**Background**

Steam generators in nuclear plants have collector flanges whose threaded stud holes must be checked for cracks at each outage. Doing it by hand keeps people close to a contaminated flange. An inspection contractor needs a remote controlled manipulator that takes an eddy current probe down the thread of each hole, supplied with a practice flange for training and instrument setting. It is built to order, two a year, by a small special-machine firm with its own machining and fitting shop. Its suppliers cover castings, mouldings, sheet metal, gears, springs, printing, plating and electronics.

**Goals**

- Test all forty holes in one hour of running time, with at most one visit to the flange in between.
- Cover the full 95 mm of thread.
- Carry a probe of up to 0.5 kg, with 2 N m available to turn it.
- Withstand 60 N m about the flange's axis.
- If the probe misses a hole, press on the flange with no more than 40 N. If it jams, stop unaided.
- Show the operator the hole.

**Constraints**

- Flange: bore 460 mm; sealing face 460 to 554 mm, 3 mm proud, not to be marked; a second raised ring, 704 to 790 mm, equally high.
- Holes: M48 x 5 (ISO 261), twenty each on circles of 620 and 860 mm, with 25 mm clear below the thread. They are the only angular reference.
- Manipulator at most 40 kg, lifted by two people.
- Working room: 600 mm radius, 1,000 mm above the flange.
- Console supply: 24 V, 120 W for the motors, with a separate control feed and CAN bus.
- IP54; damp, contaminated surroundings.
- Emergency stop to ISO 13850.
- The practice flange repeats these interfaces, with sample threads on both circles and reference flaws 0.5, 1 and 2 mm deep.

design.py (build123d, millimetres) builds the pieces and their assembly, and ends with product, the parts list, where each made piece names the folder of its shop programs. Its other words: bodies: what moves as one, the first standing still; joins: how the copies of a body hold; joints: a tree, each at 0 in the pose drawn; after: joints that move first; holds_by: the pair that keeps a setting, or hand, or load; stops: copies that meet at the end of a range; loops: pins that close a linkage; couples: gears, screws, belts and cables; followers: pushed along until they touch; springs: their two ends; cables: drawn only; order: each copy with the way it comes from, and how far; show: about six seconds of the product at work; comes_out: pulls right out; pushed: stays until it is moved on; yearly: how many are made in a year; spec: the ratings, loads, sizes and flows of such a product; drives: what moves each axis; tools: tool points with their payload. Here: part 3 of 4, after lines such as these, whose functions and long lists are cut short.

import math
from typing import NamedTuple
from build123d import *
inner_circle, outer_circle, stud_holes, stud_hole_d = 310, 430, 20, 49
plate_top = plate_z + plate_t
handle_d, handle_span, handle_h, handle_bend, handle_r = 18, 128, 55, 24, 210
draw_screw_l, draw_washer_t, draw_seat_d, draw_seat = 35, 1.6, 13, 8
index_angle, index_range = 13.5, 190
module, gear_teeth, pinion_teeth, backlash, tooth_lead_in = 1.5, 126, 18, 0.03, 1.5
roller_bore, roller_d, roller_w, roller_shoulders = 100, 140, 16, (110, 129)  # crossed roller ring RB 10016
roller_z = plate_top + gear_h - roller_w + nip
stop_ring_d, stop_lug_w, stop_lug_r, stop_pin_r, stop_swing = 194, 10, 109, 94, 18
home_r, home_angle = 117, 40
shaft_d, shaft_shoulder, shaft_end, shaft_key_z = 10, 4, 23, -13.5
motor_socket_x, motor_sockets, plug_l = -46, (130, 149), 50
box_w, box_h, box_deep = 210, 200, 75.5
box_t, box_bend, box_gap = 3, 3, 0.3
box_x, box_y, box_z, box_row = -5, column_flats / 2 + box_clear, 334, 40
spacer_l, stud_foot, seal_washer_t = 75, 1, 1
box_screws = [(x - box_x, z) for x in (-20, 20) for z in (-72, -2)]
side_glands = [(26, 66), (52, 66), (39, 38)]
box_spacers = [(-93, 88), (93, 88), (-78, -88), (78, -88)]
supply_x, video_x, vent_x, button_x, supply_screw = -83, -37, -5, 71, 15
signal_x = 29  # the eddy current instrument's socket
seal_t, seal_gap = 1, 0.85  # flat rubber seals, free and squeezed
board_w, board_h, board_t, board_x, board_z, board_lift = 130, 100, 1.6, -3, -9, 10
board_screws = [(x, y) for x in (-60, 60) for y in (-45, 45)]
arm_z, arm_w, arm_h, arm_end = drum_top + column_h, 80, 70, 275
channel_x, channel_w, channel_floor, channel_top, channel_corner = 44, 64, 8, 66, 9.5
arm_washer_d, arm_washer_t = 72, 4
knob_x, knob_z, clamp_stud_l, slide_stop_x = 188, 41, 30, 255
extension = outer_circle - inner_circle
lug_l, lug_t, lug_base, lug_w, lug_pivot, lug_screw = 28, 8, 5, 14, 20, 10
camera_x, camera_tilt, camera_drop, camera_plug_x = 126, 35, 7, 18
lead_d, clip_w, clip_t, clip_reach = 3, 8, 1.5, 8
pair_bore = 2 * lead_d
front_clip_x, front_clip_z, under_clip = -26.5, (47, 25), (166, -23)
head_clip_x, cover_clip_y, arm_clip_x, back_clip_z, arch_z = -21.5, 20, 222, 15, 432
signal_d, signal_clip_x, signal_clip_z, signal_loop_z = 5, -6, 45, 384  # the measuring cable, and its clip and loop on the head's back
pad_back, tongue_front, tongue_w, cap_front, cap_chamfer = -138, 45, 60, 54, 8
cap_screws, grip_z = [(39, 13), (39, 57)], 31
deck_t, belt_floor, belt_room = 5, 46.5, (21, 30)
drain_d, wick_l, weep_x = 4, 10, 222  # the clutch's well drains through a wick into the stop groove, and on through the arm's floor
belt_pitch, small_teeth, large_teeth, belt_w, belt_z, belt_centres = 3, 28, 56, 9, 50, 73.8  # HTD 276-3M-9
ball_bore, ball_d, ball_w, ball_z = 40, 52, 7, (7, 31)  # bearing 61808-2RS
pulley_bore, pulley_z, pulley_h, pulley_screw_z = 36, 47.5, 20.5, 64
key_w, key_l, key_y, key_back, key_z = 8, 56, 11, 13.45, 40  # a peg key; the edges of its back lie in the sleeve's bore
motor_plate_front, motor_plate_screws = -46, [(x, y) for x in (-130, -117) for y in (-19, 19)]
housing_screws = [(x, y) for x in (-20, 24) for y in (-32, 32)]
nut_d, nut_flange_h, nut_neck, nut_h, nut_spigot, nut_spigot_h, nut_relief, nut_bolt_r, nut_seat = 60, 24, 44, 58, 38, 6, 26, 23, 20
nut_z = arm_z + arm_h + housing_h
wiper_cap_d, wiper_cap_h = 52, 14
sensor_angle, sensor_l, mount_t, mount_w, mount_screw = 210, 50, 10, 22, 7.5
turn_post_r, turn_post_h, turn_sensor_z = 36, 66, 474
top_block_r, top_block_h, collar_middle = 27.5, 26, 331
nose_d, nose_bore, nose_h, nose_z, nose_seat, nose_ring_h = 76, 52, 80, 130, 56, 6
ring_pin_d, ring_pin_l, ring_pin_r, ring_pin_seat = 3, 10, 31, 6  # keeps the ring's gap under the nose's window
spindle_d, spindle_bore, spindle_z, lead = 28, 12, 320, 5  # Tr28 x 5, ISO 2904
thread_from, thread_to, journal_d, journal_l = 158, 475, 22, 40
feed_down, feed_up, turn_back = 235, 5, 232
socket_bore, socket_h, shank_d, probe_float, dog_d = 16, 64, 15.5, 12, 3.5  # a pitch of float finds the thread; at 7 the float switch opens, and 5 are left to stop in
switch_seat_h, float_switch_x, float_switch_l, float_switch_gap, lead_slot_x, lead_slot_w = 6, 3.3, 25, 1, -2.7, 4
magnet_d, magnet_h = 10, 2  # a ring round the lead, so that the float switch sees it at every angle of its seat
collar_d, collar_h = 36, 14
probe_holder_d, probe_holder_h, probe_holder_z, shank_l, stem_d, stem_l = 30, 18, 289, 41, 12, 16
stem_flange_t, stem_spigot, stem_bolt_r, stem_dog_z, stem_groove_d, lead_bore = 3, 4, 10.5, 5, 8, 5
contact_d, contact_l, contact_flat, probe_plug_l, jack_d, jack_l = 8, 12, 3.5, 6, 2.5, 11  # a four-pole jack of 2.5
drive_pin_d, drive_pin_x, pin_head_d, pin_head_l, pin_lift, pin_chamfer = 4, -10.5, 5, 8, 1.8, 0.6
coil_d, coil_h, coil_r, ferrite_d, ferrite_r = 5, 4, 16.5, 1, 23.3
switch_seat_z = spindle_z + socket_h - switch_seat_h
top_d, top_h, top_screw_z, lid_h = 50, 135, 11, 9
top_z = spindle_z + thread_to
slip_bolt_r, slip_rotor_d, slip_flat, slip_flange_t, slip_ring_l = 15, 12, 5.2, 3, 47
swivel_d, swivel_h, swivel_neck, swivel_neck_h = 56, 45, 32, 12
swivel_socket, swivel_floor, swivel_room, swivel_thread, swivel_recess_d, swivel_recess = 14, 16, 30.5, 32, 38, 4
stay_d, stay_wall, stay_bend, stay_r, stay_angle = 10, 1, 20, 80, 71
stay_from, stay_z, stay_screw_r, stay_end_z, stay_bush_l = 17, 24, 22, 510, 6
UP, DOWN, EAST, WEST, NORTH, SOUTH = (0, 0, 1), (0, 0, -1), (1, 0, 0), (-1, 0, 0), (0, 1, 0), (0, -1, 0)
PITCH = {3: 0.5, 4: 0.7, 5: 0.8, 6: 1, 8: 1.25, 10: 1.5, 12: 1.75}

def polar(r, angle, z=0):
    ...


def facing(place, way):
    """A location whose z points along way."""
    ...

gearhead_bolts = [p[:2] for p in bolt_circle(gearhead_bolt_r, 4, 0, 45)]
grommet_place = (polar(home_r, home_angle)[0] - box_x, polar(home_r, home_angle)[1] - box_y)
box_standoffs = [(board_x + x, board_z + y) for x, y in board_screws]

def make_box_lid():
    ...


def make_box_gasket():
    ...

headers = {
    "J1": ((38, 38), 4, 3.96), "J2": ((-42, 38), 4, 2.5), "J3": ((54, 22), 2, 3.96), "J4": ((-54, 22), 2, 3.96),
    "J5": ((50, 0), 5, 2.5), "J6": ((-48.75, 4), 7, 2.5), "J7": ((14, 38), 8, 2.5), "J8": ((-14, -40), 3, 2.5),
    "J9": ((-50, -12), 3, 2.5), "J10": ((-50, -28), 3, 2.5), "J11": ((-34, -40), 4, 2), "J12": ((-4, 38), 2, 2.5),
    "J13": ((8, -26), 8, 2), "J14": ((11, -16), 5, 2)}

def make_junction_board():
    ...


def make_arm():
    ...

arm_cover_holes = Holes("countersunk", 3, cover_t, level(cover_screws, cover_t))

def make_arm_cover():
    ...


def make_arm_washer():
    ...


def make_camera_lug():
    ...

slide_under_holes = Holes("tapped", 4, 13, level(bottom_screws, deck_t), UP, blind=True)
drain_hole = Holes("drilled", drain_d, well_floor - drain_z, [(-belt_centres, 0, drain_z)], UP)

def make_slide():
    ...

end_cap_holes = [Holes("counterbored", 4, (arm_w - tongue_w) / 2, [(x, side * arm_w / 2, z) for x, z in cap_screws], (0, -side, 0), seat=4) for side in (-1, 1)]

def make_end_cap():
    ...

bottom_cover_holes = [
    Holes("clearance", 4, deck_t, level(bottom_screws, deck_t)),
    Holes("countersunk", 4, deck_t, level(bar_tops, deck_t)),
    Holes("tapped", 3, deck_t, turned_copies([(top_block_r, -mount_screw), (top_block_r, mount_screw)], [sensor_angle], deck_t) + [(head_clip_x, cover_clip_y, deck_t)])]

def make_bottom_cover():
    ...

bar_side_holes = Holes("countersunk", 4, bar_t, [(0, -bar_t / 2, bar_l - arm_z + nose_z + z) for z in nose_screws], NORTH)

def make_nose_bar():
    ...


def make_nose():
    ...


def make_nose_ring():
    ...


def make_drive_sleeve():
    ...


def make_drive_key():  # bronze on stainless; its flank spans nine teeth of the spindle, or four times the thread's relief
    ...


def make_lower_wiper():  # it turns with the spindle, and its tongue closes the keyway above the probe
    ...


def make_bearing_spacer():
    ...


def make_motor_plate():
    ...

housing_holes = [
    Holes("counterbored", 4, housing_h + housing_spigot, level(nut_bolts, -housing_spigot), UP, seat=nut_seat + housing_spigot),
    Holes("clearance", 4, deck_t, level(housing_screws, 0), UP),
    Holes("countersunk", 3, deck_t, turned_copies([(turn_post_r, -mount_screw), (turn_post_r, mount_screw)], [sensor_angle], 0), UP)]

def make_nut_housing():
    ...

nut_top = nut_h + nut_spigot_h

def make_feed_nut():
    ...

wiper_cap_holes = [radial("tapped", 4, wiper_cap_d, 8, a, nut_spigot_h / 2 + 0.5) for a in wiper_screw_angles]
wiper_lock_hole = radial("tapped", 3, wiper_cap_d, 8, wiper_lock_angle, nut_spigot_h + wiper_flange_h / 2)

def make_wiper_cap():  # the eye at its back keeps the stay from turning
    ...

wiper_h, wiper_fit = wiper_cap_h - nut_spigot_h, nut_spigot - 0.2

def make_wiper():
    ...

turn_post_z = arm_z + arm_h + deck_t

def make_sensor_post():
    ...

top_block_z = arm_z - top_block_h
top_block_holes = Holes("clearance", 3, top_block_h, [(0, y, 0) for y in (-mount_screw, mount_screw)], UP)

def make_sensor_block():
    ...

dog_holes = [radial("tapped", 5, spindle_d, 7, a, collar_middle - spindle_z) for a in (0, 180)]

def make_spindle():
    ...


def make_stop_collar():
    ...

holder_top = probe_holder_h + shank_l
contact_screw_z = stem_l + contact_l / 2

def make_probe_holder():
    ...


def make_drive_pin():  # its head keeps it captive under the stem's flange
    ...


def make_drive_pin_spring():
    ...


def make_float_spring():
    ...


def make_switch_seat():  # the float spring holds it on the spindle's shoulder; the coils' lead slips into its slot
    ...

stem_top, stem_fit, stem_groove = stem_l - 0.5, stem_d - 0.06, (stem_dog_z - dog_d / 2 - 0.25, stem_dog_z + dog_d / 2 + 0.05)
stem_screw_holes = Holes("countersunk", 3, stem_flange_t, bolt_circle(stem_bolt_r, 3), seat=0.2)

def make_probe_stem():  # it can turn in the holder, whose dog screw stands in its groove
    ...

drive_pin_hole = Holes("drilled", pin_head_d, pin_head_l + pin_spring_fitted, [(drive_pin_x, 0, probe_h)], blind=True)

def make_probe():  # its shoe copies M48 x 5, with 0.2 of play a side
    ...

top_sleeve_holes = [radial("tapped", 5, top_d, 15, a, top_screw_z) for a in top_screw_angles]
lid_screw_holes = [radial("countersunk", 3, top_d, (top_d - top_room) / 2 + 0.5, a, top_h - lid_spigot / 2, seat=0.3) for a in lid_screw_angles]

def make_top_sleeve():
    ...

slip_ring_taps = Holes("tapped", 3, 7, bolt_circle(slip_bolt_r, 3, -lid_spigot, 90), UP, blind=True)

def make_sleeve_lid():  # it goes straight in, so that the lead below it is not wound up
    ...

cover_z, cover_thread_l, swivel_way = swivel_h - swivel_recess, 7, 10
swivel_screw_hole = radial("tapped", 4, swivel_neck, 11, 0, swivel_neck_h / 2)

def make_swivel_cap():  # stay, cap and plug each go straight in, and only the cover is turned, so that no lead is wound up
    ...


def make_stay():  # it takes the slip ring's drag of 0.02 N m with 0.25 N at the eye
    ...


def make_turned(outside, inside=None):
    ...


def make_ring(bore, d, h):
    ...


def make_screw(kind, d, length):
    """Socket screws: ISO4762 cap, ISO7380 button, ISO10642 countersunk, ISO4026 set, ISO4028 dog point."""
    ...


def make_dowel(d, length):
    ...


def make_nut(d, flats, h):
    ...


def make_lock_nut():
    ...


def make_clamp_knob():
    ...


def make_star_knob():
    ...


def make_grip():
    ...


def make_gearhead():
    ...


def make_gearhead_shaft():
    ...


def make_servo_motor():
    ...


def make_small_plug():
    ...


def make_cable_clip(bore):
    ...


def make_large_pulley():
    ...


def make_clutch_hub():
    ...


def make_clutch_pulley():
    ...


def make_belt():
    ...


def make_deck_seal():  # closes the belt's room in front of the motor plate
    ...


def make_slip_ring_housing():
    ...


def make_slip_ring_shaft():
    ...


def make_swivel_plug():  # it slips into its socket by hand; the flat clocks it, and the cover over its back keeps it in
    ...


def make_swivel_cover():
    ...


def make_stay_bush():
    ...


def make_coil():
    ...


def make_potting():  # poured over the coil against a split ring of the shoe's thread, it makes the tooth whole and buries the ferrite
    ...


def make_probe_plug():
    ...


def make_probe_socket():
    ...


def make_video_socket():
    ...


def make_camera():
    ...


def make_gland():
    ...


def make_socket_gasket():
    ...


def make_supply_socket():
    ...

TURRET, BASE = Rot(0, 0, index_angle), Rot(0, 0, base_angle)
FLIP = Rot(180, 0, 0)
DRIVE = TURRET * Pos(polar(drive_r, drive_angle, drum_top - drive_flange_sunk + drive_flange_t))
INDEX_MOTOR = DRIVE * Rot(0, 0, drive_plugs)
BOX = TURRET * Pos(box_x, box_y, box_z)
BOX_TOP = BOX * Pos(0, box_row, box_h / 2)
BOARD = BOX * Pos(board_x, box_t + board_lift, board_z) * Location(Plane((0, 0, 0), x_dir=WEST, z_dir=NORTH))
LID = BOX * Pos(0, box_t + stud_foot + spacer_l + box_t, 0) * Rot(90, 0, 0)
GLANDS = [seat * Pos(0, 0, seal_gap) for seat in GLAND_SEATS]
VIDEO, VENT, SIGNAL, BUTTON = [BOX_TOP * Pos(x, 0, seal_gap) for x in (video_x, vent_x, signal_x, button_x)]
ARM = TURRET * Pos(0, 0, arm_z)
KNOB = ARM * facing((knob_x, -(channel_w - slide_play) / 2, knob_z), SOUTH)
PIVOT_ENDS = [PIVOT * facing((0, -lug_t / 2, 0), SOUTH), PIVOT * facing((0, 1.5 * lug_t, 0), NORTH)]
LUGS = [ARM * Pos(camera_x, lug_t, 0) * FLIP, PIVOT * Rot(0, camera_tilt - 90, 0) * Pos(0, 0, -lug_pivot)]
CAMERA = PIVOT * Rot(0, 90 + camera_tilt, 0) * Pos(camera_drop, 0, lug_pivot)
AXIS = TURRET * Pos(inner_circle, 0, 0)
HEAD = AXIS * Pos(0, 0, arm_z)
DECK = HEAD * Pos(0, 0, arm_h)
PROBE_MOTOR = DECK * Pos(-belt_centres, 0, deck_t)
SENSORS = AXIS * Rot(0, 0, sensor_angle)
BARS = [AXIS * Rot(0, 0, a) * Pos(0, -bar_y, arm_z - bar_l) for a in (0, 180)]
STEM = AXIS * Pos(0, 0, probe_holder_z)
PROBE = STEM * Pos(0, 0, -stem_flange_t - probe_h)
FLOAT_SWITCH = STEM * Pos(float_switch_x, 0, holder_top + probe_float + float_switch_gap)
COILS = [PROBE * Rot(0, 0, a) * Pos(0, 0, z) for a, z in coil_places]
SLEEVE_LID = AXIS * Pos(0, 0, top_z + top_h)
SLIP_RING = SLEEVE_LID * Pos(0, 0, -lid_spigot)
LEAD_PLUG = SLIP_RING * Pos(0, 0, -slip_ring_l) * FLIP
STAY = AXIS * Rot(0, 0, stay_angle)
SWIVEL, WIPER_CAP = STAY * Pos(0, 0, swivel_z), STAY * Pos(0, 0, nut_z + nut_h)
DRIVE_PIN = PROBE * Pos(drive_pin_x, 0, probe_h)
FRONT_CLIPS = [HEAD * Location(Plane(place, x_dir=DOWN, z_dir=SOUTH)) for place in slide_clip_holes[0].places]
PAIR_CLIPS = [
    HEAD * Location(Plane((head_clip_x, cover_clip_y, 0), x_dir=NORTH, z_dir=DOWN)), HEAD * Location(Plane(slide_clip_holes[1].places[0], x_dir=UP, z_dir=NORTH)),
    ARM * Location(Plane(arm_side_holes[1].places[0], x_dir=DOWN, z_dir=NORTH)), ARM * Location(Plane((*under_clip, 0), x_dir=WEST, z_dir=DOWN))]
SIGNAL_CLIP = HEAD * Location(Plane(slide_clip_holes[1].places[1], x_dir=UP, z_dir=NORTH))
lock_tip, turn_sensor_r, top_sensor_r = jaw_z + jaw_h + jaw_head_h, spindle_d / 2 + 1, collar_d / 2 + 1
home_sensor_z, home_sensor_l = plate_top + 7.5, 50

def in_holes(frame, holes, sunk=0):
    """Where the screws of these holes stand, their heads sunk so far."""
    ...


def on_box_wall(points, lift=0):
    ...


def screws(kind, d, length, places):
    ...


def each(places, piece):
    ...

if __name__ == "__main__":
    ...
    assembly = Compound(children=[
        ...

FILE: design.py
        *each(on_box_wall(box_screws), make_ring(6.2, 11, seal_washer_t)),  # Box sealing washer
        *screws("ISO4762", 6, 12, on_box_wall(box_screws, seal_washer_t)),  # Box screw
        *each(on_box_wall(box_standoffs), make_turned([(6.5, 0), (6.5, stud_foot), (5, stud_foot), (5, board_lift)], [(0, 0), (0, 2), (3, 2), (3, board_lift)])),  # Board standoff
        BOARD * make_junction_board(),  # Junction board-1
        *screws("ISO4762", 3, 8, [BOARD * Pos(x, y, board_t) for x, y in board_screws]),  # Board screw
        *each(on_box_wall(box_spacers), make_turned([(5.5, 0), (5.5, stud_foot), (4, stud_foot), (4, 10, 0.4)])),  # Box stud
        *each(on_box_wall(box_spacers, stud_foot), make_nut(4, 7, spacer_l)),  # Lid spacer
        LID * Pos(0, 0, box_t) * make_box_gasket(),  # Box gasket-1
        LID * make_box_lid(),  # Box lid-1
        *each([LID * Pos(x, y, 0) * FLIP for x, y in box_spacers], make_ring(4.1, 7.2, seal_washer_t)),  # Lid sealing washer
        *screws("ISO7380", 4, 12, [LID * Pos(x, y, -seal_washer_t) * FLIP for x, y in box_spacers]),  # Lid screw
        *each(GLANDS, make_gland()),  # Gland
        *each([g * Pos(0, 0, -seal_gap) for g in GLANDS + [VENT, SIGNAL]], make_ring(12, 16, seal_t)),  # Gland seal
        *each([g * Pos(0, 0, -seal_gap - box_t - 3) for g in GLANDS + [VENT]], make_nut(12, 15, 3)),  # Gland nut
        BOX * Pos(*grommet_place, -box_h / 2) * make_turned([(11, -1.5), (11, 0), (8, 0), (8, box_t), (10, box_t), (8, box_t + 1.5)], [(3, -1.5), (3, box_t + 1.5)]),  # Grommet-1
        BOX_TOP * Pos(supply_x, 0, 0) * make_socket_gasket(),  # Socket gasket-1
        BOX_TOP * Pos(supply_x, 0, 0) * make_supply_socket(),  # Supply socket-1
        *screws("ISO4762", 3, 8, [BOX_TOP * Pos(supply_x, y, -box_t) * FLIP for y in (-supply_screw, supply_screw)]),  # Socket screw
        VIDEO * Pos(0, 0, -seal_gap) * make_ring(20, 28, seal_t),  # Video socket seal-1
        VIDEO * make_video_socket(),  # Video socket-1
        BOX_TOP * Pos(video_x, 0, -box_t - 4) * make_nut(20, 24, 4),  # Video socket nut-1
        VENT * make_turned([(12, -8), (12, 0), (28, 0), (28, 8, 0, 3)]),  # Vent-1
        SIGNAL * make_turned([(12, -12), (12, 0), (16, 0), (16, 3, 0.5)], [(0, -12), (0, -6), (9, -6), (9, 3)]),  # Signal socket-1
        BOX_TOP * Pos(signal_x, 0, -box_t - 3) * make_nut(12, 15, 3),  # Signal socket nut-1
        BUTTON * Pos(0, 0, -seal_gap) * make_ring(16, 20, seal_t),  # Stop button seal-1
        BUTTON * make_turned([(15, -30), (15, -10), (16, -10), (16, 0), (19, 0), (19, 3), (15, 3), (15, 12), (26, 13), (26, 19, 0, 4)]),  # Stop button-1
        BOX_TOP * Pos(button_x, 0, -box_t - 4) * make_nut(16, 19, 4),  # Stop button nut-1

        ARM * make_arm(),  # Arm-1
        ARM * Pos(0, 0, channel_top) * make_arm_cover(),  # Arm cover-1
        *screws("ISO10642", 3, 10, in_holes(ARM * Pos(0, 0, channel_top), arm_cover_holes)),  # Arm cover screw
        ARM * Pos(0, 0, arm_h) * make_arm_washer(),  # Arm washer-1
        ARM * Pos(0, 0, arm_h + arm_washer_t) * make_star_knob(),  # Star knob-1
        ARM * Pos(slide_stop_x, 0, 0) * FLIP * make_screw("ISO4762", 6, 12),  # Slide stop-1
        KNOB * make_clamp_knob(),  # Clamp knob-1
        KNOB * Pos(0, 0, clamp_stud_l) * make_screw("ISO4026", 8, clamp_stud_l),  # Clamp stud-1
        *each(LUGS, make_camera_lug()),  # Camera lug
        *screws("ISO4762", 3, 10, [lug * Pos(x, 0, lug_base) for lug in LUGS for x in (-lug_screw, lug_screw)]),  # Lug screw
        *each(PIVOT_ENDS, make_ring(5.3, 10, 1)),  # Pivot washer
        PIVOT_ENDS[0] * Pos(0, 0, 1) * make_screw("ISO4762", 5, 25),  # Pivot screw-1
        PIVOT_ENDS[1] * Pos(0, 0, 1) * make_lock_nut(),  # Pivot nut-1
        CAMERA * make_camera(),  # Camera-1
        CAMERA * facing((22, 0, camera_plug_x), EAST) * make_small_plug(),  # Camera plug-1
        *each(FRONT_CLIPS, make_cable_clip(lead_d)),  # Lead clip
        *each(PAIR_CLIPS, make_cable_clip(pair_bore)),  # Pair clip
        SIGNAL_CLIP * make_cable_clip(signal_d),  # Signal clip-1
        *screws("ISO7380", 3, 6, [clip * Pos(0, 0, clip_t) for clip in FRONT_CLIPS + PAIR_CLIPS + [SIGNAL_CLIP]]),  # Clip screw

        HEAD * make_slide(),  # Slide-1
        HEAD * Pos(drain_hole.places[0]) * make_dowel(drain_d + 0.2, wick_l),  # Drain wick-1
        HEAD * make_end_cap(),  # End cap-1
        *screws("ISO4762", 4, 16, in_holes(HEAD, end_cap_holes)),  # End cap screw
        HEAD * facing((cap_front, 0, grip_z), EAST) * make_grip(),  # Grip-1
        HEAD * make_bottom_cover(),  # Bottom cover-1
        *screws("ISO4762", 4, 16, in_holes(HEAD, slide_under_holes, -deck_t)),  # Bottom cover screw
        *each(BARS, make_nose_bar()),  # Nose bar
        *screws("ISO10642", 4, 16, in_holes(HEAD, bottom_cover_holes[1])),  # Bar screw
        AXIS * Pos(0, 0, nose_z) * make_nose(),  # Nose-1
        *screws("ISO10642", 4, 12, [p for bar in BARS for p in in_holes(bar, bar_side_holes)]),  # Nose screw
        AXIS * Pos(0, 0, nose_z) * make_nose_ring(),  # Nose ring-1
        AXIS * Pos(ring_pin_r, 0, nose_z + ring_pin_seat - ring_pin_l) * make_dowel(ring_pin_d, ring_pin_l),  # Ring pin-1
        SENSORS * Pos(top_block_r, 0, top_block_z) * make_sensor_block(),  # Sensor block-1
        *screws("ISO4762", 3, 30, in_holes(SENSORS * Pos(top_block_r, 0, top_block_z), top_block_holes)),  # Sensor block screw
        SENSORS * Pos(turn_post_r, 0, turn_post_z) * make_sensor_post(),  # Sensor post-1
        *screws("ISO10642", 3, 12, in_holes(DECK, housing_holes[2])),  # Sensor post screw
        *each([SENSORS * facing(p, EAST) for p in ((top_sensor_r, 0, collar_middle), (turn_sensor_r, 0, turn_sensor_z))], make_dowel(8, sensor_l)),  # Spindle switch
        *each([SENSORS * facing((r + mount_t / 2, 0, z), EAST) for r, z in ((top_block_r, collar_middle), (turn_post_r, turn_sensor_z))], make_nut(8, 13, 4)),  # Switch nut
        *each([HEAD * Pos(0, 0, z) for z in ball_z], make_ring(44.1, ball_d, ball_w)),  # Sleeve bearing outer ring
        *each([HEAD * Pos(0, 0, z) for z in ball_z], make_ring(ball_bore, 44, ball_w)),  # Sleeve bearing inner ring
        HEAD * Pos(0, 0, ball_z[0] + ball_w) * make_bearing_spacer(),  # Bearing spacer-1
        HEAD * make_drive_sleeve(),  # Drive sleeve-1
        HEAD * Location(Plane((0, key_y, key_z), x_dir=UP, z_dir=NORTH)) * make_drive_key(),  # Drive key-1
        HEAD * Pos(0, 0, ball_z[0]) * make_lower_wiper(),  # Lower wiper-1
        HEAD * Pos(0, 0, pulley_z) * make_large_pulley(),  # Large pulley-1
        HEAD * facing((pulley_bore / 2 + 6, 0, pulley_screw_z), EAST) * make_screw("ISO4026", 4, 6),  # Pulley screw-1
        HEAD * Pos(0, 0, belt_z) * make_belt(),  # Belt-1
        DECK * make_motor_plate(),  # Motor plate-1
        *screws("ISO4762", 4, 12, [DECK * Pos(x, y, deck_t) for x, y in motor_plate_screws + housing_screws]),  # Deck screw
        PROBE_MOTOR * make_gearhead(),  # Probe gearhead-1
        PROBE_MOTOR * make_servo_motor(),  # Probe motor-1
        *screws("ISO4762", 4, 12, [PROBE_MOTOR * Pos(x, y, -deck_t) * FLIP for x, y in gearhead_bolts]),  # Probe drive screw
        PROBE_MOTOR * make_gearhead_shaft(),  # Probe shaft-1
        PROBE_MOTOR * make_clutch_hub(),  # Clutch hub-1
        PROBE_MOTOR * make_clutch_pulley(),  # Clutch pulley-1
        DECK * make_nut_housing(),  # Nut housing-1
        DECK * make_deck_seal(),  # Deck seal-1
        AXIS * Pos(0, 0, nut_z) * make_feed_nut(),  # Feed nut-1
        *screws("ISO4762", 4, 35, in_holes(DECK, housing_holes[0])),  # Feed nut screw
        AXIS * Pos(0, 0, nut_z + nut_top) * make_wiper(),  # Wiper-1
        WIPER_CAP * make_wiper_cap(),  # Wiper cap-1
        *screws("ISO4026", 4, 6, in_holes(WIPER_CAP, wiper_cap_holes, (wiper_cap_d - nut_spigot + 0.05) / 2 - 6)),  # Wiper cap screw
        *screws("ISO4026", 3, 6, in_holes(WIPER_CAP, wiper_lock_hole, (wiper_cap_d - wiper_fit) / 2 - 6)),  # Wiper lock screw

        AXIS * Pos(0, 0, spindle_z) * make_spindle(),  # Spindle-1
        AXIS * Pos(0, 0, collar_middle - collar_h / 2) * make_stop_collar(),  # Stop collar-1
        *screws("ISO4028", 5, 12, in_holes(AXIS * Pos(0, 0, spindle_z), dog_holes, -3.4)),  # Dog screw
        AXIS * Pos(0, 0, switch_seat_z) * make_switch_seat(),  # Switch seat-1
        FLOAT_SWITCH * make_dowel(5, float_switch_l),  # Float switch-1
        STEM * Pos(0, 0, holder_top) * make_float_spring(),  # Float spring-1
        STEM * make_probe_holder(),  # Probe holder-1
        STEM * Pos(0, 0, stem_l) * make_probe_socket(),  # Probe socket-1
        STEM * facing((0, contact_flat + 4, contact_screw_z), NORTH) * make_screw("ISO4026", 3, 4),  # Probe socket screw-1
        STEM * Pos(0, 0, holder_top - magnet_h) * make_ring(lead_bore, magnet_d, magnet_h),  # Float magnet-1
        DRIVE_PIN * make_drive_pin(),  # Drive pin-1
        DRIVE_PIN * Pos(0, 0, -drive_pin_hole.depth) * make_drive_pin_spring(),  # Drive pin spring-1
        PROBE * make_probe(),  # Probe-1
        STEM * make_probe_stem(),  # Probe stem-1
        *screws("ISO10642", 3, 12, in_holes(STEM, stem_screw_holes)),  # Stem screw
        STEM * Pos(0, 0, stem_top) * make_probe_plug(),  # Probe plug-1
        *each([c * facing((coil_r, 0, 0), EAST) for c in COILS], make_coil()),  # Coil
        *each(COILS, make_potting()),  # Potting
        STEM * facing((stem_groove_d / 2 + 0.3 + 10, 0, stem_dog_z), EAST) * make_screw("ISO4028", 5, 10),  # Probe screw-1
        AXIS * Pos(0, 0, top_z) * make_top_sleeve(),  # Top sleeve-1
        *screws("ISO4026", 5, 12, in_holes(AXIS * Pos(0, 0, top_z), top_sleeve_holes, (top_d - journal_d + 0.03) / 2 - 12)),  # Top sleeve screw
        SLEEVE_LID * make_sleeve_lid(),  # Sleeve lid-1
        *screws("ISO10642", 3, 10, in_holes(AXIS * Pos(0, 0, top_z), lid_screw_holes)),  # Sleeve lid screw
        SLIP_RING * make_slip_ring_housing(),  # Slip ring housing-1
        LEAD_PLUG * make_small_plug(),  # Lead plug-1

        *screws("ISO4762", 3, 8, in_holes(SLEEVE_LID, slip_ring_taps, -slip_flange_t)),  # Slip ring screw
        SLIP_RING * Rot(0, 0, stay_angle) * make_slip_ring_shaft(),  # Slip ring shaft-1
        SWIVEL * make_swivel_cap(),  # Swivel cap-1
        *screws("ISO4026", 4, 10, in_holes(SWIVEL, swivel_screw_hole, swivel_neck / 2 - slip_flat - 10)),  # Swivel cap screw
        SWIVEL * make_swivel_plug(),  # Swivel plug-1
        SWIVEL * Pos(0, 0, cover_z) * make_swivel_cover(),  # Swivel cover-1
        SWIVEL * Pos(0, 0, stay_z) * make_stay(),  # Stay-1
        SWIVEL * facing((stay_screw_r, 0, stay_z - stay_d / 2 - 6), DOWN) * make_screw("ISO4026", 4, 6),  # Stay screw-1
        STAY * Pos(stay_r, 0, stay_end_z) * make_stay_bush(),  # Stay bush-1
    ])


# ---------------------------------------------------------------- product

def made(material, finish, **words):
    return {"material": material, "finish": finish, **words}


def bought(name, finish, grams, *threads, **words):
    return {"bought": name, "finish": finish, "grams": grams, **({"threads": list(threads)} if threads else {}), **words}


def thread(male, d, start, end, pitch=None):
    return {"male": male, "d": d, "pitch": pitch or PITCH[d], "from": list(start), "to": list(end)}


def axial(male, d, start, end, pitch=None):
    return thread(male, d, (0, 0, start), (0, 0, end), pitch)


def copies(name, count=1, first=1):
    return [f"{name}-{k}" for k in range(first, first + count)]


def point(frame, *place):
    return [round(v, 3) for v in (frame * Pos(*place)).position]


def way(frame, direction):
    return [round(v, 5) for v in (frame * Pos(*direction)).position - frame.position]


def put(names, direction=None, travel=0, frame=TURRET, **words):
    step = {"put": [names] if isinstance(names, str) else names, **words}
    return {**step, "from": way(frame, direction), "travel": travel} if direction else step


def group(name, *steps):
    return {"group": name, "steps": list(steps)}


def clipped(name, screw, frame):
    return [put(name, UP, 10, frame), put(f"Clip screw-{screw}", UP, 12, frame)]


def hinge(name, on, moves, frame, **words):
    return {"name": name, "type": "hinge", "on": on, "moves": moves, "at": point(frame, 0, 0, 0), "axis": UP, **words}


def cable(d, *stations, finish="grey plastic"):
    """Stations are (body, frame, place, direction)."""
    return {"d": d, "finish": finish, "through": [[body, point(frame, *place), way(frame, tuple(Vector(direction).normalized()))] for body, frame, place, direction in stations]}


def header(name):
    return ("turret", BOARD, (*headers[name][0], board_t + 1), DOWN)


def through_clip(body, clip, bore, side=0):
    return [(body, clip, (x, side * lead_d / 2 - clip_reach, clip_t + bore / 2), EAST) for x in (-clip_w / 2, clip_w / 2)]


def clipped_pair(side):
    """Under the head to its back, in an arch of 200 that spans the extension to the arm's back, and forward under the arm."""
    head_x, arm_x = inner_circle + head_clip_x - clip_reach + side * lead_d / 2, arm_clip_x + clip_reach - side * lead_d / 2
    back, low = arm_w / 2 + clip_t + pair_bore / 2, arm_z - 7
    return [
        *through_clip("head", PAIR_CLIPS[0], pair_bore, side), ("head", TURRET, (head_x, 35, low), NORTH), ("head", TURRET, (head_x, back, low + 10), UP),
        *through_clip("head", PAIR_CLIPS[1], pair_bore, side), ("head", TURRET, (head_x, back, arch_z), UP),
        ("head", TURRET, ((head_x + arm_x) / 2, back, arch_z + (head_x - arm_x) / 2), WEST), ("turret", TURRET, (arm_x, back, arch_z), DOWN),
        *through_clip("turret", PAIR_CLIPS[2], pair_bore, side), ("turret", TURRET, (arm_x, back, low + 10), DOWN),
        ("turret", TURRET, (arm_x, 35, low), SOUTH), ("turret", TURRET, (arm_x, -5, low), SOUTH),
        ("turret", TURRET, (200, under_clip[1] - clip_reach + side * lead_d / 2, low), WEST), *through_clip("turret", PAIR_CLIPS[3], pair_bore, side)]


def coiled(angle, r=4.2, pitch=40):
    """Ten loose turns in the spindle's bore: slack for the float, and to lift the lid until the plug can be reached."""
    return [("spindle", AXIS * Rot(0, 0, angle + 90 * k), (r, 0, spindle_z + 90 + k * pitch / 4), (0, 2 * math.pi * r, pitch)) for k in range(41)]


def rolling_loop():
    """The U between the stay's foot and the head's clip, with a radius of five cable diameters."""
    down, up = Vector(polar(stay_r, stay_angle, signal_loop_z)), Vector(signal_clip_x - clip_reach, arm_w / 2 + clip_t + signal_d / 2, signal_loop_z)
    bottom = (down + up) / 2 - Vector(0, 0, (up - down).length / 2)
    return [("swivel", AXIS, tuple(place), direction) for place, direction in ((down, DOWN), (bottom, up - down), (up, UP))]


def through_gland(number):
    return [("turret", GLANDS[number - 1], (0, 0, z), DOWN) for z in (24, -10)]


ALUMINIUM, SHEET, STAINLESS, BRONZE, ACETAL = "aluminium 6061-T6", "aluminium 5052-H32", "stainless steel 304", "phosphor bronze", "acetal (POM)"
SILVER, STEEL, BLACK = "anodised aluminium", "stainless steel", "black plastic"
made_pieces = {
    "Practice flange": made("mild steel S235", "zinc steel"),
    **{name: made(STAINLESS, STEEL) for name in (
        "Jaw", "Index gear", "Outer clamp ring", "Inner clamp ring", "Stop ring", "Stop peg", "Setting plug", "Arm washer", "Nose",
        "Stop collar", "Probe holder", "Stay", "Float spring", "Test sleeve")},
    **{name: made(ALUMINIUM, SILVER) for name in (
        "Base plate", "Foot block", "Lock block", "Hub", "Column", "Plug holder", "Arm", "Slide", "End cap", "Bottom cover", "Nose bar",
        "Motor plate", "Nut housing", "Wiper cap", "Sensor post", "Sensor block", "Bearing spacer", "Top sleeve", "Sleeve lid", "Switch seat")},
    "Camera lug": made(ALUMINIUM, "black anodised aluminium"),
    "Swivel cap": made(ALUMINIUM, "black paint"),
    **{name: made(SHEET, SILVER) for name in ("Base cover", "Arm cover")},
    **{name: made(SHEET, "#c3ced2 paint") for name in ("Junction box", "Box lid")},
    **{name: made(ACETAL, BLACK) for name in ("Shoe", "Jaw tyre", "Centring post", "Nose ring", "Probe", "Wiper")},
    **{name: made(BRONZE, BRONZE) for name in ("Pinion", "Drive sleeve", "Drive key")},
    **{name: made(BRONZE, "nickel") for name in ("Feed nut", "Probe stem")},
    "Drum": made(ALUMINIUM, "nickel"),
    "Drive flange": made(SHEET, "nickel"),
    "Spindle": made("stainless steel 316", STEEL),
    "Box gasket": made("foam", "black foam"),
    "Lower wiper": made("felt", "grey felt"),
    "Drive pin": made("stainless steel 420", STEEL),
    "Drive pin spring": made(STAINLESS, STEEL),
    "Junction board": made("FR4", "green plastic")}

standard_parts = {
    "Post screw": "ISO10642 M8x25", "Handle screw": "ISO4762 M8x25", "Foot screw": "ISO4762 M6x35", "Shoe screw": "ISO10642 M4x16",
    "Draw washer": "ISO7089 M6", "Lock block screw": "ISO10642 M4x20", "Base cover screw": "ISO4762 M4x10",
    "Gear dowel": "ISO2338 6x20", "Stop pin": "ISO2338 6x12", "Home flag": "ISO4762 M6x10", "Gear screw": "ISO7380 M5x35",
    "Clamp ring screw": "ISO4762 M4x12", "Hub dowel": "ISO2338 6x24", "Peg screw": "ISO10642 M6x25", "Home switch nut": "ISO4035 M12x1",
    "Index drive screw": "ISO10642 M4x12", "Shaft screw": "ISO7380 M4x10", "Column screw": "ISO4762 M6x40", "Arm dowel": "ISO2338 8x24",
    "Plug holder screw": "ISO4762 M4x25", "Box screw": "ISO4762 M6x12", "Board screw": "ISO4762 M3x8",
    "Lid screw": "ISO7380 M4x12", "Gland": "GLAND M12", "Socket screw": "ISO4762 M3x8",
    "Arm cover screw": "ISO10642 M3x10", "Slide stop": "ISO4762 M6x12", "Lug screw": "ISO4762 M3x10", "Pivot screw": "ISO4762 M5x25", "Pivot washer": "ISO7089 M5",
    "Pivot nut": "ISO7040 M5", "End cap screw": "ISO4762 M4x16", "Bottom cover screw": "ISO4762 M4x16", "Bar screw": "ISO10642 M4x16",
    "Nose screw": "ISO10642 M4x12", "Ring pin": "ISO2338 3x10", "Sensor block screw": "ISO4762 M3x30", "Sensor post screw": "ISO10642 M3x12", "Switch nut": "ISO4035 M8x1",
    "Pulley screw": "ISO4026 M4x6", "Deck screw": "ISO4762 M4x12", "Probe drive screw": "ISO4762 M4x12", "Feed nut screw": "ISO4762 M4x35",
    "Wiper cap screw": "ISO4026 M4x6", "Wiper lock screw": "ISO4026 M3x6", "Probe socket screw": "ISO4026 M3x4", "Top sleeve screw": "ISO4026 M5x12", "Slip ring screw": "ISO4762 M3x8",
    "Stay screw": "ISO4026 M4x6",
    "Swivel cap screw": "ISO4026 M4x10", "Drive flange screw": "ISO7380 M6x12", "Clip screw": "ISO7380 M3x6", "Stem screw": "ISO10642 M3x12", "Sleeve lid screw": "ISO10642 M3x10"}

INDEX_DRIVE = "servo gearmotor 24 V 40 W 3150 rpm with driver, 500-line encoder and planetary gearbox 150:1, backlash 22 arcmin"
PROBE_DRIVE = "servo gearmotor 24 V 40 W 3150 rpm with driver, 500-line encoder and planetary gearbox 18:1"
ROLLER_RING, BALL_BEARING = "crossed roller bearing RB 10016 UU, 100 x 140 x 16", "stainless ball bearing 61808-2RS, 40 x 52 x 7"
CLUTCH, SLIP = "slip clutch 1.25 N m with pulley HTD 3M, 28 teeth", "capsule slip ring, eight gold ways, on ball bearings, a keyed socket at each end, drag 0.02 N m"
gearhead_threads = [thread(False, 4, (x, y, 0), (x, y, 9)) for x, y in gearhead_bolts]
motor_threads = [thread(True, 12, (motor_socket_x, 0, z), (motor_socket_x - 9, 0, z), 1) for z in motor_sockets]
bought_units = {
    "Handle": bought("bow handle 128 x 55, M8, coated aluminium", "#85888a paint", 130, *[thread(False, 8, (0, y, 0), (0, y, 16)) for y in (-handle_span / 2, handle_span / 2)]),
    "Draw screw": bought("knurled thumb screw DIN 464 M6 x 35, stainless", STEEL, 33, axial(True, 6, 0, -draw_screw_l)),
    "Draw spring": bought("pack of four disc springs DIN 2093 A 12.5 x 6.2 x 0.7, stainless, 3.4 free", STEEL, 2),
    "Lock stud": bought("threaded stud DIN 976 M8 x 52, stainless", STEEL, 18, axial(True, 8, 52, 0)),
    "Lock knob": bought("mushroom knob 29 with M8 bush", BLACK, 12, axial(False, 8, 0, 12)),
    "Clamp knob": bought("knurled knob 30 with M8 through bush", BLACK, 12, axial(False, 8, 12, 27)),
    "Clamp stud": bought("socket set screw M8 x 30, stainless with brass tip", STEEL, 9, axial(True, 8, 0, -clamp_stud_l)),
    "Lead clip": bought("lined P-clip for a cable of 3, stainless", STEEL, 1),
    "Pair clip": bought("lined P-clip for a bundle of 6, stainless", STEEL, 1.5),
    "Signal clip": bought("lined P-clip for a cable of 5, stainless", STEEL, 1.3),
    "Stay bush": bought("rubber strain relief bush for a cable of 5 in a bore of 8", "black rubber", 0.5, material="rubber EPDM"),
    "Drain wick": bought("felt wick 4.2 x 10", "grey felt", 0.1, material="felt"),
    "Star knob": bought("stainless cross knob DIN 6335, 63, with stud M12 x 95", STEEL, 330, axial(True, 12, -55, -95)),
    "Grip": bought("oval grip 30 with stud M8", "#8b8e88 plastic", 35, axial(True, 8, 0, -8)),
    "Index bearing outer ring": bought(ROLLER_RING, "steel", 480),
    "Index bearing inner ring": bought(ROLLER_RING, "steel", 350),
    "Sleeve bearing outer ring": bought(BALL_BEARING, STEEL, 21),
    "Sleeve bearing inner ring": bought(BALL_BEARING, STEEL, 13),
    "V-ring": bought("V-ring seal VL-250, NBR", "black rubber", 30, material="rubber NBR"),
    "Index gearhead": bought(INDEX_DRIVE, "nickel", 520, *gearhead_threads),
    "Index motor": bought(INDEX_DRIVE, "black paint", 720, *motor_threads),
    "Index shaft": bought(INDEX_DRIVE, "steel", 40, axial(False, 4, -shaft_end, 11 - shaft_end)),
    "Probe gearhead": bought(PROBE_DRIVE, "nickel", 450, *gearhead_threads),
    "Probe motor": bought(PROBE_DRIVE, "black paint", 720, *motor_threads),
    "Probe shaft": bought(PROBE_DRIVE, "steel", 40, axial(False, 4, -shaft_end, 11 - shaft_end)),
    "Motor plug": bought("keyed screened plug M12", "nickel", 35, axial(False, 12, 0, 9, 1)),
    "Shaft key": bought("parallel key DIN 6885 A 3 x 3 x 14", "steel", 1),
    "Shaft washer": bought("large washer ISO 7093, 4.3 x 12 x 1", STEEL, 1),
    "Clutch hub": bought(CLUTCH, "steel", 45),
    "Clutch pulley": bought(CLUTCH, "aluminium", 12),
    "Large pulley": bought("toothed pulley HTD 3M, 56 teeth, bore 36", "aluminium", 55, thread(False, 4, (24, 0, pulley_screw_z - pulley_z), (18, 0, pulley_screw_z - pulley_z))),
    "Belt": bought("toothed belt HTD 276-3M-9", "black rubber", 7, material="rubber CR"),
    "Dog screw": bought("dog point set screw ISO 4028 M5 x 12", STEEL, 1.4, axial(True, 5, 0, -9.3)),
    "Probe screw": bought("dog point set screw ISO 4028 M5 x 10", STEEL, 1.1, axial(True, 5, 0, -7.3)),
    "Float switch": bought("magnetic proximity switch M5 x 0.5, 24 V PNP, normally closed, opens at 8 mT, 6 from its magnet", "nickel", 3, axial(True, 5, 0, float_switch_l, 0.5)),
    "Float magnet": bought("ring magnet 10 x 5 x 2, ferrite Y30, magnetised along its axis", "dark grey paint", 0.6),
    "Home switch": bought("inductive proximity switch M12 x 1, 4 mm range, 24 V PNP", "dark grey paint", 25, axial(True, 12, 0, home_sensor_l, 1)),
    "Spindle switch": bought("inductive proximity switch M8 x 1, 3 mm range, 24 V PNP", "nickel", 15, axial(True, 8, 0, sensor_l, 1)),
    "Camera": bought("inspection camera with LED ring, field of 60 degrees, 24 V 4 W, IP67", "black paint", 220, thread(False, 8, (22, 0, camera_plug_x), (14, 0, camera_plug_x), 1),
                     *[thread(False, 3, (x - camera_drop, 0, 0), (x - camera_drop, 0, 7)) for x in (-lug_screw, lug_screw)]),
    "Camera plug": bought("keyed plug M8, four pins", "nickel", 8, axial(True, 8, 0, -7, 1)),
    "Board standoff": bought("tapped weld stud ISO 13918 IT M3, 5 x 10", "aluminium", 0.4, axial(False, 3, board_lift, 2), material=SHEET),
    "Box stud": bought("threaded weld stud ISO 13918 PT M4 x 10", "aluminium", 0.3, axial(True, 4, 10, stud_foot), material=SHEET),
    "Lid spacer": bought("hexagon spacer M4 x 75, aluminium", "aluminium", 6, axial(False, 4, 0, 12), axial(False, 4, spacer_l, spacer_l - 12)),
    "Box sealing washer": bought("bonded seal M6, stainless with NBR lip", STEEL, 0.4),
    "Lid sealing washer": bought("bonded seal M4, stainless with NBR lip", STEEL, 0.2),
    "Deck seal": bought("self-adhesive EPDM foam strip 3 x 5", "black foam", 0.2, material="foam"),
    "Corner seal": bought("bead of silicone sealant", "grey rubber", 1.5, material="silicone"),
    "Grommet": bought("rubber grommet 3 x 8 for a wall of 3", "black rubber", 0.3, material="rubber EPDM"),
    "Supply socket": bought("angled bulkhead socket with cover, keyed, twelve pins, 24 V 10 A", "#8d939c paint", 70,
                            *[thread(False, 3, (0, y, seal_gap), (0, y, 6)) for y in (-supply_screw, supply_screw)]),
    "Gland nut": bought("lock nut M12 x 1.5 for cable glands, 15 x 3", "nickel", 2, axial(False, 12, 0, 3, 1.5)),
    **{name: bought(f"flat seal {size} x 1", "black rubber", 0.2, material="rubber NBR")
       for name, size in (("Gland seal", "12 x 16"), ("Video socket seal", "20 x 28"), ("Stop button seal", "16 x 20"))},
    "Socket gasket": bought("flat gasket 44 x 40 x 1 of the bulkhead socket", "black rubber", 2, material="rubber EPDM"),
    "Video socket": bought("coaxial video socket M20 with screw cap, IP67", "nickel", 60, axial(True, 20, 0, -10, 1.5)),
    "Video socket nut": bought("lock nut M20 x 1.5", "nickel", 6, axial(False, 20, 0, 4, 1.5)),
    "Vent": bought("membrane vent plug M12 x 1.5, IP67", BLACK, 6, axial(True, 12, 0, -8, 1.5)),
    "Stop button": bought("emergency stop switch 16 mm, latching, two normally closed contacts, 24 V 3 A, IP65", "#c01f2f plastic", 18, axial(True, 16, 0, -10, 1)),
    "Stop button nut": bought("lock nut M16 x 1", "nickel", 4, axial(False, 16, 0, 4, 1)),
    "Probe socket": bought("jack socket insert 2.5 with a flat, four gold poles", "nickel", 2),
    "Probe plug": bought("jack plug insert 2.5, four gold poles", "nickel", 2),
    "Coil": bought("eddy current coil in a barbed bobbin 5 x 4, with a ferrite tip of 1", "copper", 0.3),
    "Potting": bought("filled epoxy potting resin", BLACK, 0.1),
    "Lead plug": bought("keyed screened plug M8, eight pins", "nickel", 8, axial(True, 8, 0, -7, 1)),
    "Slip ring housing": bought(SLIP, BLACK, 35, axial(False, 8, -slip_ring_l, 8 - slip_ring_l, 1)),
    "Slip ring shaft": bought(SLIP, STEEL, 20),
    "Swivel plug": bought("keyed angled push-on plug, eight pins, screened", "nickel", 6),
    "Swivel cover": bought("screw plug M32 x 1.5 with hexagon socket and sealing lip, polyamide", BLACK, 9, axial(True, swivel_thread, 0, -cover_thread_l, 1.5)),
    "Signal socket": bought("keyed push-pull panel socket M12 x 1, five pins, IP68", "nickel", 9, axial(True, 12, 0, -12, 1)),
    "Signal socket nut": bought("lock nut M12 x 1, 15 x 3", "nickel", 2, axial(False, 12, 0, 3, 1))}

ones = lambda *names: [f"{name}-1" for name in names]
turns = 360 / lead

product = {
    "name": "Remote controlled manipulator for the M48 stud holes of a nuclear flange",
    "yearly": 2,
    "pieces": {
        **{name: {"folder": name.lower().replace(" ", "_"), **words} for name, words in made_pieces.items()},
        **{name: {"bought": size, "finish": "grey plastic" if name == "Gland" else STEEL} for name, size in standard_parts.items()},
        **bought_units},
    "bodies": {
        "base": ones("Practice flange", "Base plate"),
        "stop ring": ones("Stop ring"),
        "turret": [
            *ones("Index bearing inner ring", "Hub", "Inner clamp ring", "Hub dowel", "Drum", "V-ring", "Stop peg", "Peg screw", "Home switch", "Home switch nut",
                  "Index gearhead", "Index motor", "Column", "Plug holder", "Setting plug", "Junction box", "Junction board", "Box gasket", "Box lid", "Grommet",
                  "Socket gasket", "Video socket seal", "Stop button seal", "Signal socket", "Signal socket nut",
                  "Supply socket", "Video socket", "Video socket nut", "Vent", "Stop button", "Stop button nut", "Arm", "Arm cover", "Arm washer", "Star knob",
                  "Slide stop", "Pivot screw", "Pivot nut", "Camera", "Camera plug", "Drive flange"),
            *copies("Clamp ring screw", 6), *copies("Index drive screw", 4), *copies("Motor plug", 2), *copies("Column screw", 6), *copies("Arm dowel", 2),
            *copies("Plug holder screw", 2), *copies("Corner seal", 4), *copies("Box screw", 4), *copies("Board standoff", 4), *copies("Board screw", 4), *copies("Box stud", 4),
            *copies("Box sealing washer", 4), *copies("Lid sealing washer", 4), *copies("Pivot washer", 2),
            *copies("Lid spacer", 4), *copies("Lid screw", 4), *copies("Gland", 8), *copies("Gland seal", 10), *copies("Gland nut", 9), *copies("Socket screw", 2),
            *copies("Arm cover screw", 12), *copies("Camera lug", 2), *copies("Lug screw", 4), *copies("Drive flange screw", 2),
            *copies("Pair clip", 2, 3), *copies("Clip screw", 2, 5)],
        "pinion": ones("Index shaft", "Pinion", "Shaft key", "Shaft washer", "Shaft screw"),
        "clamp knob": ones("Clamp stud", "Clamp knob"),
        "head": [
            *ones("Slide", "End cap", "Grip", "Bottom cover", "Nose", "Nose ring", "Ring pin", "Sensor block", "Sensor post", "Belt", "Motor plate", "Probe gearhead",
                  "Probe motor", "Nut housing", "Feed nut", "Wiper", "Wiper cap", "Wiper lock screw", "Bearing spacer", "Deck seal", "Drain wick", "Signal clip"),
            *copies("End cap screw", 4), *copies("Bottom cover screw", 4), *copies("Nose bar", 2), *copies("Bar screw", 4), *copies("Nose screw", 4),
            *copies("Sensor block screw", 2), *copies("Sensor post screw", 2), *copies("Spindle switch", 2), *copies("Switch nut", 2),
            *copies("Sleeve bearing outer ring", 2), *copies("Deck screw", 8), *copies("Probe drive screw", 4), *copies("Motor plug", 2, 3),
            *copies("Feed nut screw", 4), *copies("Wiper cap screw", 2), *copies("Lead clip", 2), *copies("Pair clip", 2), *copies("Clip screw", 4), "Clip screw-7"],
        "clutch": [*ones("Probe shaft", "Clutch hub", "Clutch pulley"), "Shaft key-2", "Shaft washer-2", "Shaft screw-2"],
        "sleeve": [*ones("Drive sleeve", "Drive key", "Lower wiper", "Large pulley", "Pulley screw"), *copies("Sleeve bearing inner ring", 2)],
        "spindle": [
            *ones("Spindle", "Stop collar", "Float spring", "Switch seat", "Float switch", "Top sleeve", "Sleeve lid", "Slip ring housing", "Lead plug"),
            *copies("Dog screw", 2), *copies("Top sleeve screw", 2), *copies("Slip ring screw", 3), *copies("Sleeve lid screw", 2)],
        "holder": ones("Probe holder", "Probe socket", "Probe socket screw", "Probe screw", "Float magnet"),
        "probe": [*ones("Probe", "Probe stem", "Probe plug", "Drive pin spring"), *copies("Stem screw", 3), *copies("Coil", 2), *copies("Potting", 2)],
        "drive pin": ones("Drive pin"),
        "swivel": ones("Slip ring shaft", "Swivel cap", "Swivel cap screw", "Swivel plug", "Swivel cover", "Stay", "Stay screw", "Stay bush")},
    "joins": [
        *[[sleeve, "Practice flange-1", "glue"] for sleeve in copies("Test sleeve", 4)],  # retaining compound; the shoulder carries the weight
        *[[tyre, jaw, "press"] for tyre, jaw in zip(copies("Jaw tyre", 4), copies("Jaw", 4))],
        *[[shoe, "Practice flange-1", "rests"] for shoe in copies("Shoe", 4)],  # the four jaws also grip the bore, with 1 kN each
        ["Gear dowel-1", "Base plate-1", "press"], ["Stop pin-1", "Base plate-1", "press"], ["Hub dowel-1", "Hub-1", "press"],
        *[[dowel, "Column-1", "press"] for dowel in copies("Arm dowel", 2)],
        *[[stud, "Junction box-1", "weld"] for stud in copies("Board standoff", 4) + copies("Box stud", 4)],
        ["V-ring-1", "Drum-1", "press"],
        ["Setting plug-1", "Plug holder-1", "rests"], ["Box gasket-1", "Box lid-1", "glue"],
        *[[seal, "Junction box-1", "glue"] for seal in copies("Corner seal", 4)],
        ["Nose ring-1", "Nose-1", "snap"], ["Ring pin-1", "Nose-1", "press"], ["Deck seal-1", "Nut housing-1", "glue"], ["Drive key-1", "Drive sleeve-1", "glue"], ["Lower wiper-1", "Drive sleeve-1", "glue"],
        *[[ring, "Drive sleeve-1", "press"] for ring in copies("Sleeve bearing inner ring", 2)],
        ["Float magnet-1", "Probe holder-1", "glue"], ["Probe plug-1", "Probe stem-1", "glue"],
        ["Drain wick-1", "Slide-1", "press"], ["Stay bush-1", "Stay-1", "press"],
        *[[coil, "Probe-1", "press"] for coil in copies("Coil", 2)], *[[resin, coil, "glue"] for resin, coil in zip(copies("Potting", 2), copies("Coil", 2))],
        # Thread locker on what turns
        *[[knob, stud, "glue"] for knob, stud in zip(copies("Lock knob", 4), copies("Lock stud", 4))],
        *[[screw, "Spindle-1", "glue"] for screw in copies("Dog screw", 2)], *[[screw, "Top sleeve-1", "glue"] for screw in copies("Top sleeve screw", 2)],
        ["Shaft screw-1", "Index shaft-1", "glue"], ["Shaft screw-2", "Probe shaft-1", "glue"], ["Pulley screw-1", "Large pulley-1", "glue"],
        ["Clamp knob-1", "Clamp stud-1", "glue"], ["Float switch-1", "Switch seat-1", "glue"],
        ["Probe screw-1", "Probe holder-1", "glue"], ["Probe socket screw-1", "Probe holder-1", "glue"],
        ["Swivel cap screw-1", "Swivel cap-1", "glue"], ["Stay screw-1", "Swivel cap-1", "glue"], ["Wiper lock screw-1", "Wiper cap-1", "glue"]],
    "joints": [
        # The controller comes up to each hole from the same side, so that the backlash is always taken up the same way.
        hinge("index", "base", "turret", Pos(0, 0, roller_z + roller_w / 2), range=[-index_range, index_range]),
        hinge("stop ring", "base", "stop ring", Pos(0, 0, plate_top), range=[-stop_swing, stop_swing]),
        hinge("pinion", "turret", "pinion", DRIVE),
        {"name": "radius clamp", "type": "screw", "on": "turret", "moves": "clamp knob", "at": point(KNOB, 0, 0, 0), "axis": way(KNOB, UP), "pitch": PITCH[8], "range": [0, 7 * 360], "comes_out": True},
        {"name": "radius", "type": "slide", "on": "turret", "moves": "head", "at": point(ARM, knob_x, 0, knob_z), "axis": way(TURRET, EAST), "range": [0, extension],
         "after": {"radius clamp": 360}, "holds_by": ["Clamp stud-1", "Slide-1"]},
        # Depth is counted from the coils' signal at the hole's mouth. At the stop 7 of the shoe are still in the thread, and the pilot is 5 above the floor.
        hinge("probe turn", "head", "sleeve", HEAD * Pos(0, 0, ball_z[1]), range=[-feed_down * turns, feed_up * turns]),
        hinge("probe motor", "head", "clutch", PROBE_MOTOR),
        {"name": "feed", "type": "slide", "on": "sleeve", "moves": "spindle", "at": point(HEAD, 0, 0, key_z), "axis": UP, "range": [-feed_down, feed_up]},
        {"name": "float", "type": "slide", "on": "spindle", "moves": "holder", "at": point(AXIS, 0, 0, collar_middle), "axis": UP, "range": [0, probe_float]},
        hinge("overload", "holder", "probe", STEM, holds_by=["Drive pin-1", "Probe holder-1"]),
        {"name": "drive pin", "type": "slide", "on": "probe", "moves": "drive pin", "at": point(DRIVE_PIN, 0, 0, 0), "axis": UP, "range": [-pin_lift, 0]},
        # The stay slides in its eye, and the slip ring's bearing, which carries it up and down, closes the loop.
        {"name": "stay", "type": "slide", "on": "head", "moves": "swivel", "at": point(WIPER_CAP, stay_r, 0, wiper_cap_h / 2), "axis": UP, "range": [-feed_down, feed_up]}],
    "loops": [{"between": ["swivel", "spindle"], "at": point(SLIP_RING, 0, 0, 0), "axis": UP}],
    "stops": [
        {"joint": "radius", "at": 0, "between": ["Slide-1", "Arm-1"]}, {"joint": "radius", "at": extension, "between": ["Slide-1", "Slide stop-1"]},
        {"joint": "feed", "at": -feed_down, "between": ["Spindle-1", "Drive key-1"]},
        *[{"joint": "float", "at": end, "between": ["Probe holder-1", "Dog screw-1"]} for end in (0, probe_float)],
        *[{"joint": "stop ring", "at": end, "between": ["Stop ring-1", "Stop pin-1"]} for end in (-stop_swing, stop_swing)]],
    "couples": [
        {"follows": "pinion", "drive": "index", "ratio": gear_teeth / pinion_teeth, "between": ["Pinion-1", "Index gear-1"]},
        {"follows": "probe motor", "drive": "probe turn", "between": ["Clutch pulley-1", "Large pulley-1"], "belt": "Belt-1"},
        {"follows": "feed", "drive": "probe turn", "ratio": 1 / turns, "between": ["Spindle-1", "Feed nut-1"]}],
    "followers": [
        {"joint": "stop ring", "between": ["Stop ring-1", "Stop peg-1"], "pushed": True},
        {"joint": "drive pin", "between": ["Drive pin-1", "Probe holder-1"], "toward": 1}],
    "springs": [
        {"copy": "Float spring-1", "from": ["spindle", point(AXIS, 0, 0, switch_seat_z)], "to": ["holder", point(STEM, 0, 0, holder_top)]},
        {"copy": "Drive pin spring-1", "from": ["probe", point(DRIVE_PIN, 0, 0, -drive_pin_hole.depth)], "to": ["drive pin", point(DRIVE_PIN, 0, 0, -pin_head_l)]}],
    # 0.12 N m at 3150 rpm: through 1050:1 the index is held to 60 N m by the current limit; through 36:1 the clutch slips at 2.5 N m.
    "drives": [
        {"joint": "index", "by": ["Index gearhead-1", "Index shaft-1"], "rated": 30, "peak": 60, "speed": 18, "brake": False},
        {"joint": "probe turn", "by": ["Probe gearhead-1", "Probe shaft-1"], "rated": 1.5, "peak": 2.5, "speed": 522, "brake": False}],
    "tools": [{"on": "Probe-1", "at": point(PROBE, 0, 0, 0), "payload_kg": 0.5}],
    # The CAN bus has 120 ohms at each end: the console's, and R3 beside J6.
    # Each motor takes 2.5 A, 5 A at peak, behind a slow fuse of 3.15 A (F1, F3). One axis runs at a time, so the 6 A contact of relay K1 bears them.
    # The stop button (J2) has two contacts: one drops K1, the other the console's safety relay, and either cuts the motor rail. K1 is force-guided and holds itself:
    # only a reset from the console picks it up again, once its back contact has proved it open, and the console switches the rail on after K1 has closed.
    # Index motor: driver and encoder built in; power from J3 through gland 2; bus, logic and the home input from J5 through gland 1.
    # Probe motor: driver and encoder built in; power from J4 through gland 6; bus, logic and the turn, clear and float inputs from J6 through gland 7.
    # Home switch: J8, through the grommet. Turn switch: J9, gland 3. Probe clear switch: J10, gland 4. Camera: J11, gland 5; its video leaves by J12 and the video socket.
    # Coils and float switch: spindle bore, lead plug, slip ring, swivel plug, and the measuring cable down the stay, in a rolling loop to the head's clip, through gland 8 to J13.
    # The coils' two screened pairs go on by J14 to the signal socket, where the console's eddy current instrument is plugged in.
    # The float switch is fed by the logic rail, and its output goes by J6 straight to the probe driver's input that enables feeding down. It is high while the probe is free;
    # a missed hole (15 N), a jam (the drive pin lets go), an open lead or a pulled plug lets R2 draw it low, and the driver stops within 0.03 s of the 0.7 s that the float leaves.
    # Backing out stays enabled. Neither axis has a brake.
    "cables": [
        cable(6, ("turret", INDEX_MOTOR, (motor_socket_x - plug_l, 0, motor_sockets[1]), WEST), ("turret", TURRET, (-112, -136, 378), UP),
              ("turret", TURRET, (-104, -105, 404), (0.2, 1, 0.2)), *through_gland(1), ("turret", BOARD, (66, 55, 40), (-0.2, -1, 0)), header("J5")),
        cable(6, ("turret", INDEX_MOTOR, (motor_socket_x - plug_l, 0, motor_sockets[0]), WEST), ("turret", TURRET, (-116, -146, 362), UP),
              ("turret", TURRET, (-96, -105, 386), (0.3, 1, 0.1)), *through_gland(2), ("turret", BOARD, (64, 41, 26), (-0.5, -1, 0)), header("J3")),
        *[cable(6, ("head", PROBE_MOTOR, (motor_socket_x - plug_l, 0, z), WEST), ("turret", TURRET, (x, y / 3, 520), (0.1, 0.3, -1)),
                ("turret", TURRET, (164, y, 432), DOWN), *through_gland(number), header(name))
          for z, x, y, number, name in ((motor_sockets[1], 66, box_y + side_glands[1][0], 7, "J6"), (motor_sockets[0], 72, box_y + side_glands[0][0], 6, "J4"))],
        cable(lead_d, ("head", SENSORS, (turn_sensor_r + sensor_l, 0, turn_sensor_z), EAST), ("head", TURRET, (226, -48, 452), DOWN), ("head", TURRET, (258, -46, 426), (1, 0, -0.6)),
              *[station for clip in FRONT_CLIPS for station in through_clip("head", clip, lead_d)], ("head", TURRET, (274, -43, 353), DOWN), ("head", TURRET, (271, -31, 342), NORTH),
              ("head", TURRET, (272, -8, 343), NORTH), *clipped_pair(1), ("turret", TURRET, (128, -24, 336), (-1, 0.2, -0.6)), *through_gland(3), header("J9")),
        cable(lead_d, ("head", SENSORS, (top_sensor_r + sensor_l, 0, collar_middle), EAST), ("head", TURRET, (235, -30, 331), (-0.5, 0.9, 0)), ("head", TURRET, (240, -15, 332), (0.9, 0.5, 0.1)),
              ("head", TURRET, (266, -1, 338), (0.8, 0.6, 0.3)), *clipped_pair(-1), ("turret", TURRET, (130, -31, 330), (-1, 0.1, -0.8)), *through_gland(4), header("J10")),
        cable(4, ("turret", CAMERA, (42, 0, camera_plug_x), EAST), ("turret", TURRET, (108, -6, 244), WEST), ("turret", TURRET, (88, -6, 256), (-0.4, 0.2, 1)), *through_gland(5), header("J11")),
        cable(3, ("turret", TURRET, polar(home_r, home_angle, home_sensor_z + home_sensor_l), UP), ("turret", BOX, (*grommet_place, 6 - box_h / 2), UP),
              ("turret", BOARD, (-50, -62, 34), (1, 0.4, 0)), header("J8")),
        cable(5, ("turret", BOX_TOP, (supply_x - 3, -3, -8), DOWN), header("J1"), finish="red plastic"),
        cable(5, ("turret", BOX_TOP, (supply_x + 3, 3, -8), DOWN), ("turret", BOARD, (45, 60, 42), (-1, -0.6, 0)), header("J7")),
        cable(3, ("turret", VIDEO, (0, 0, -10), DOWN), header("J12"), finish=BLACK),
        cable(3, ("turret", BUTTON, (0, 0, -30), DOWN), header("J2"), finish="red plastic"),
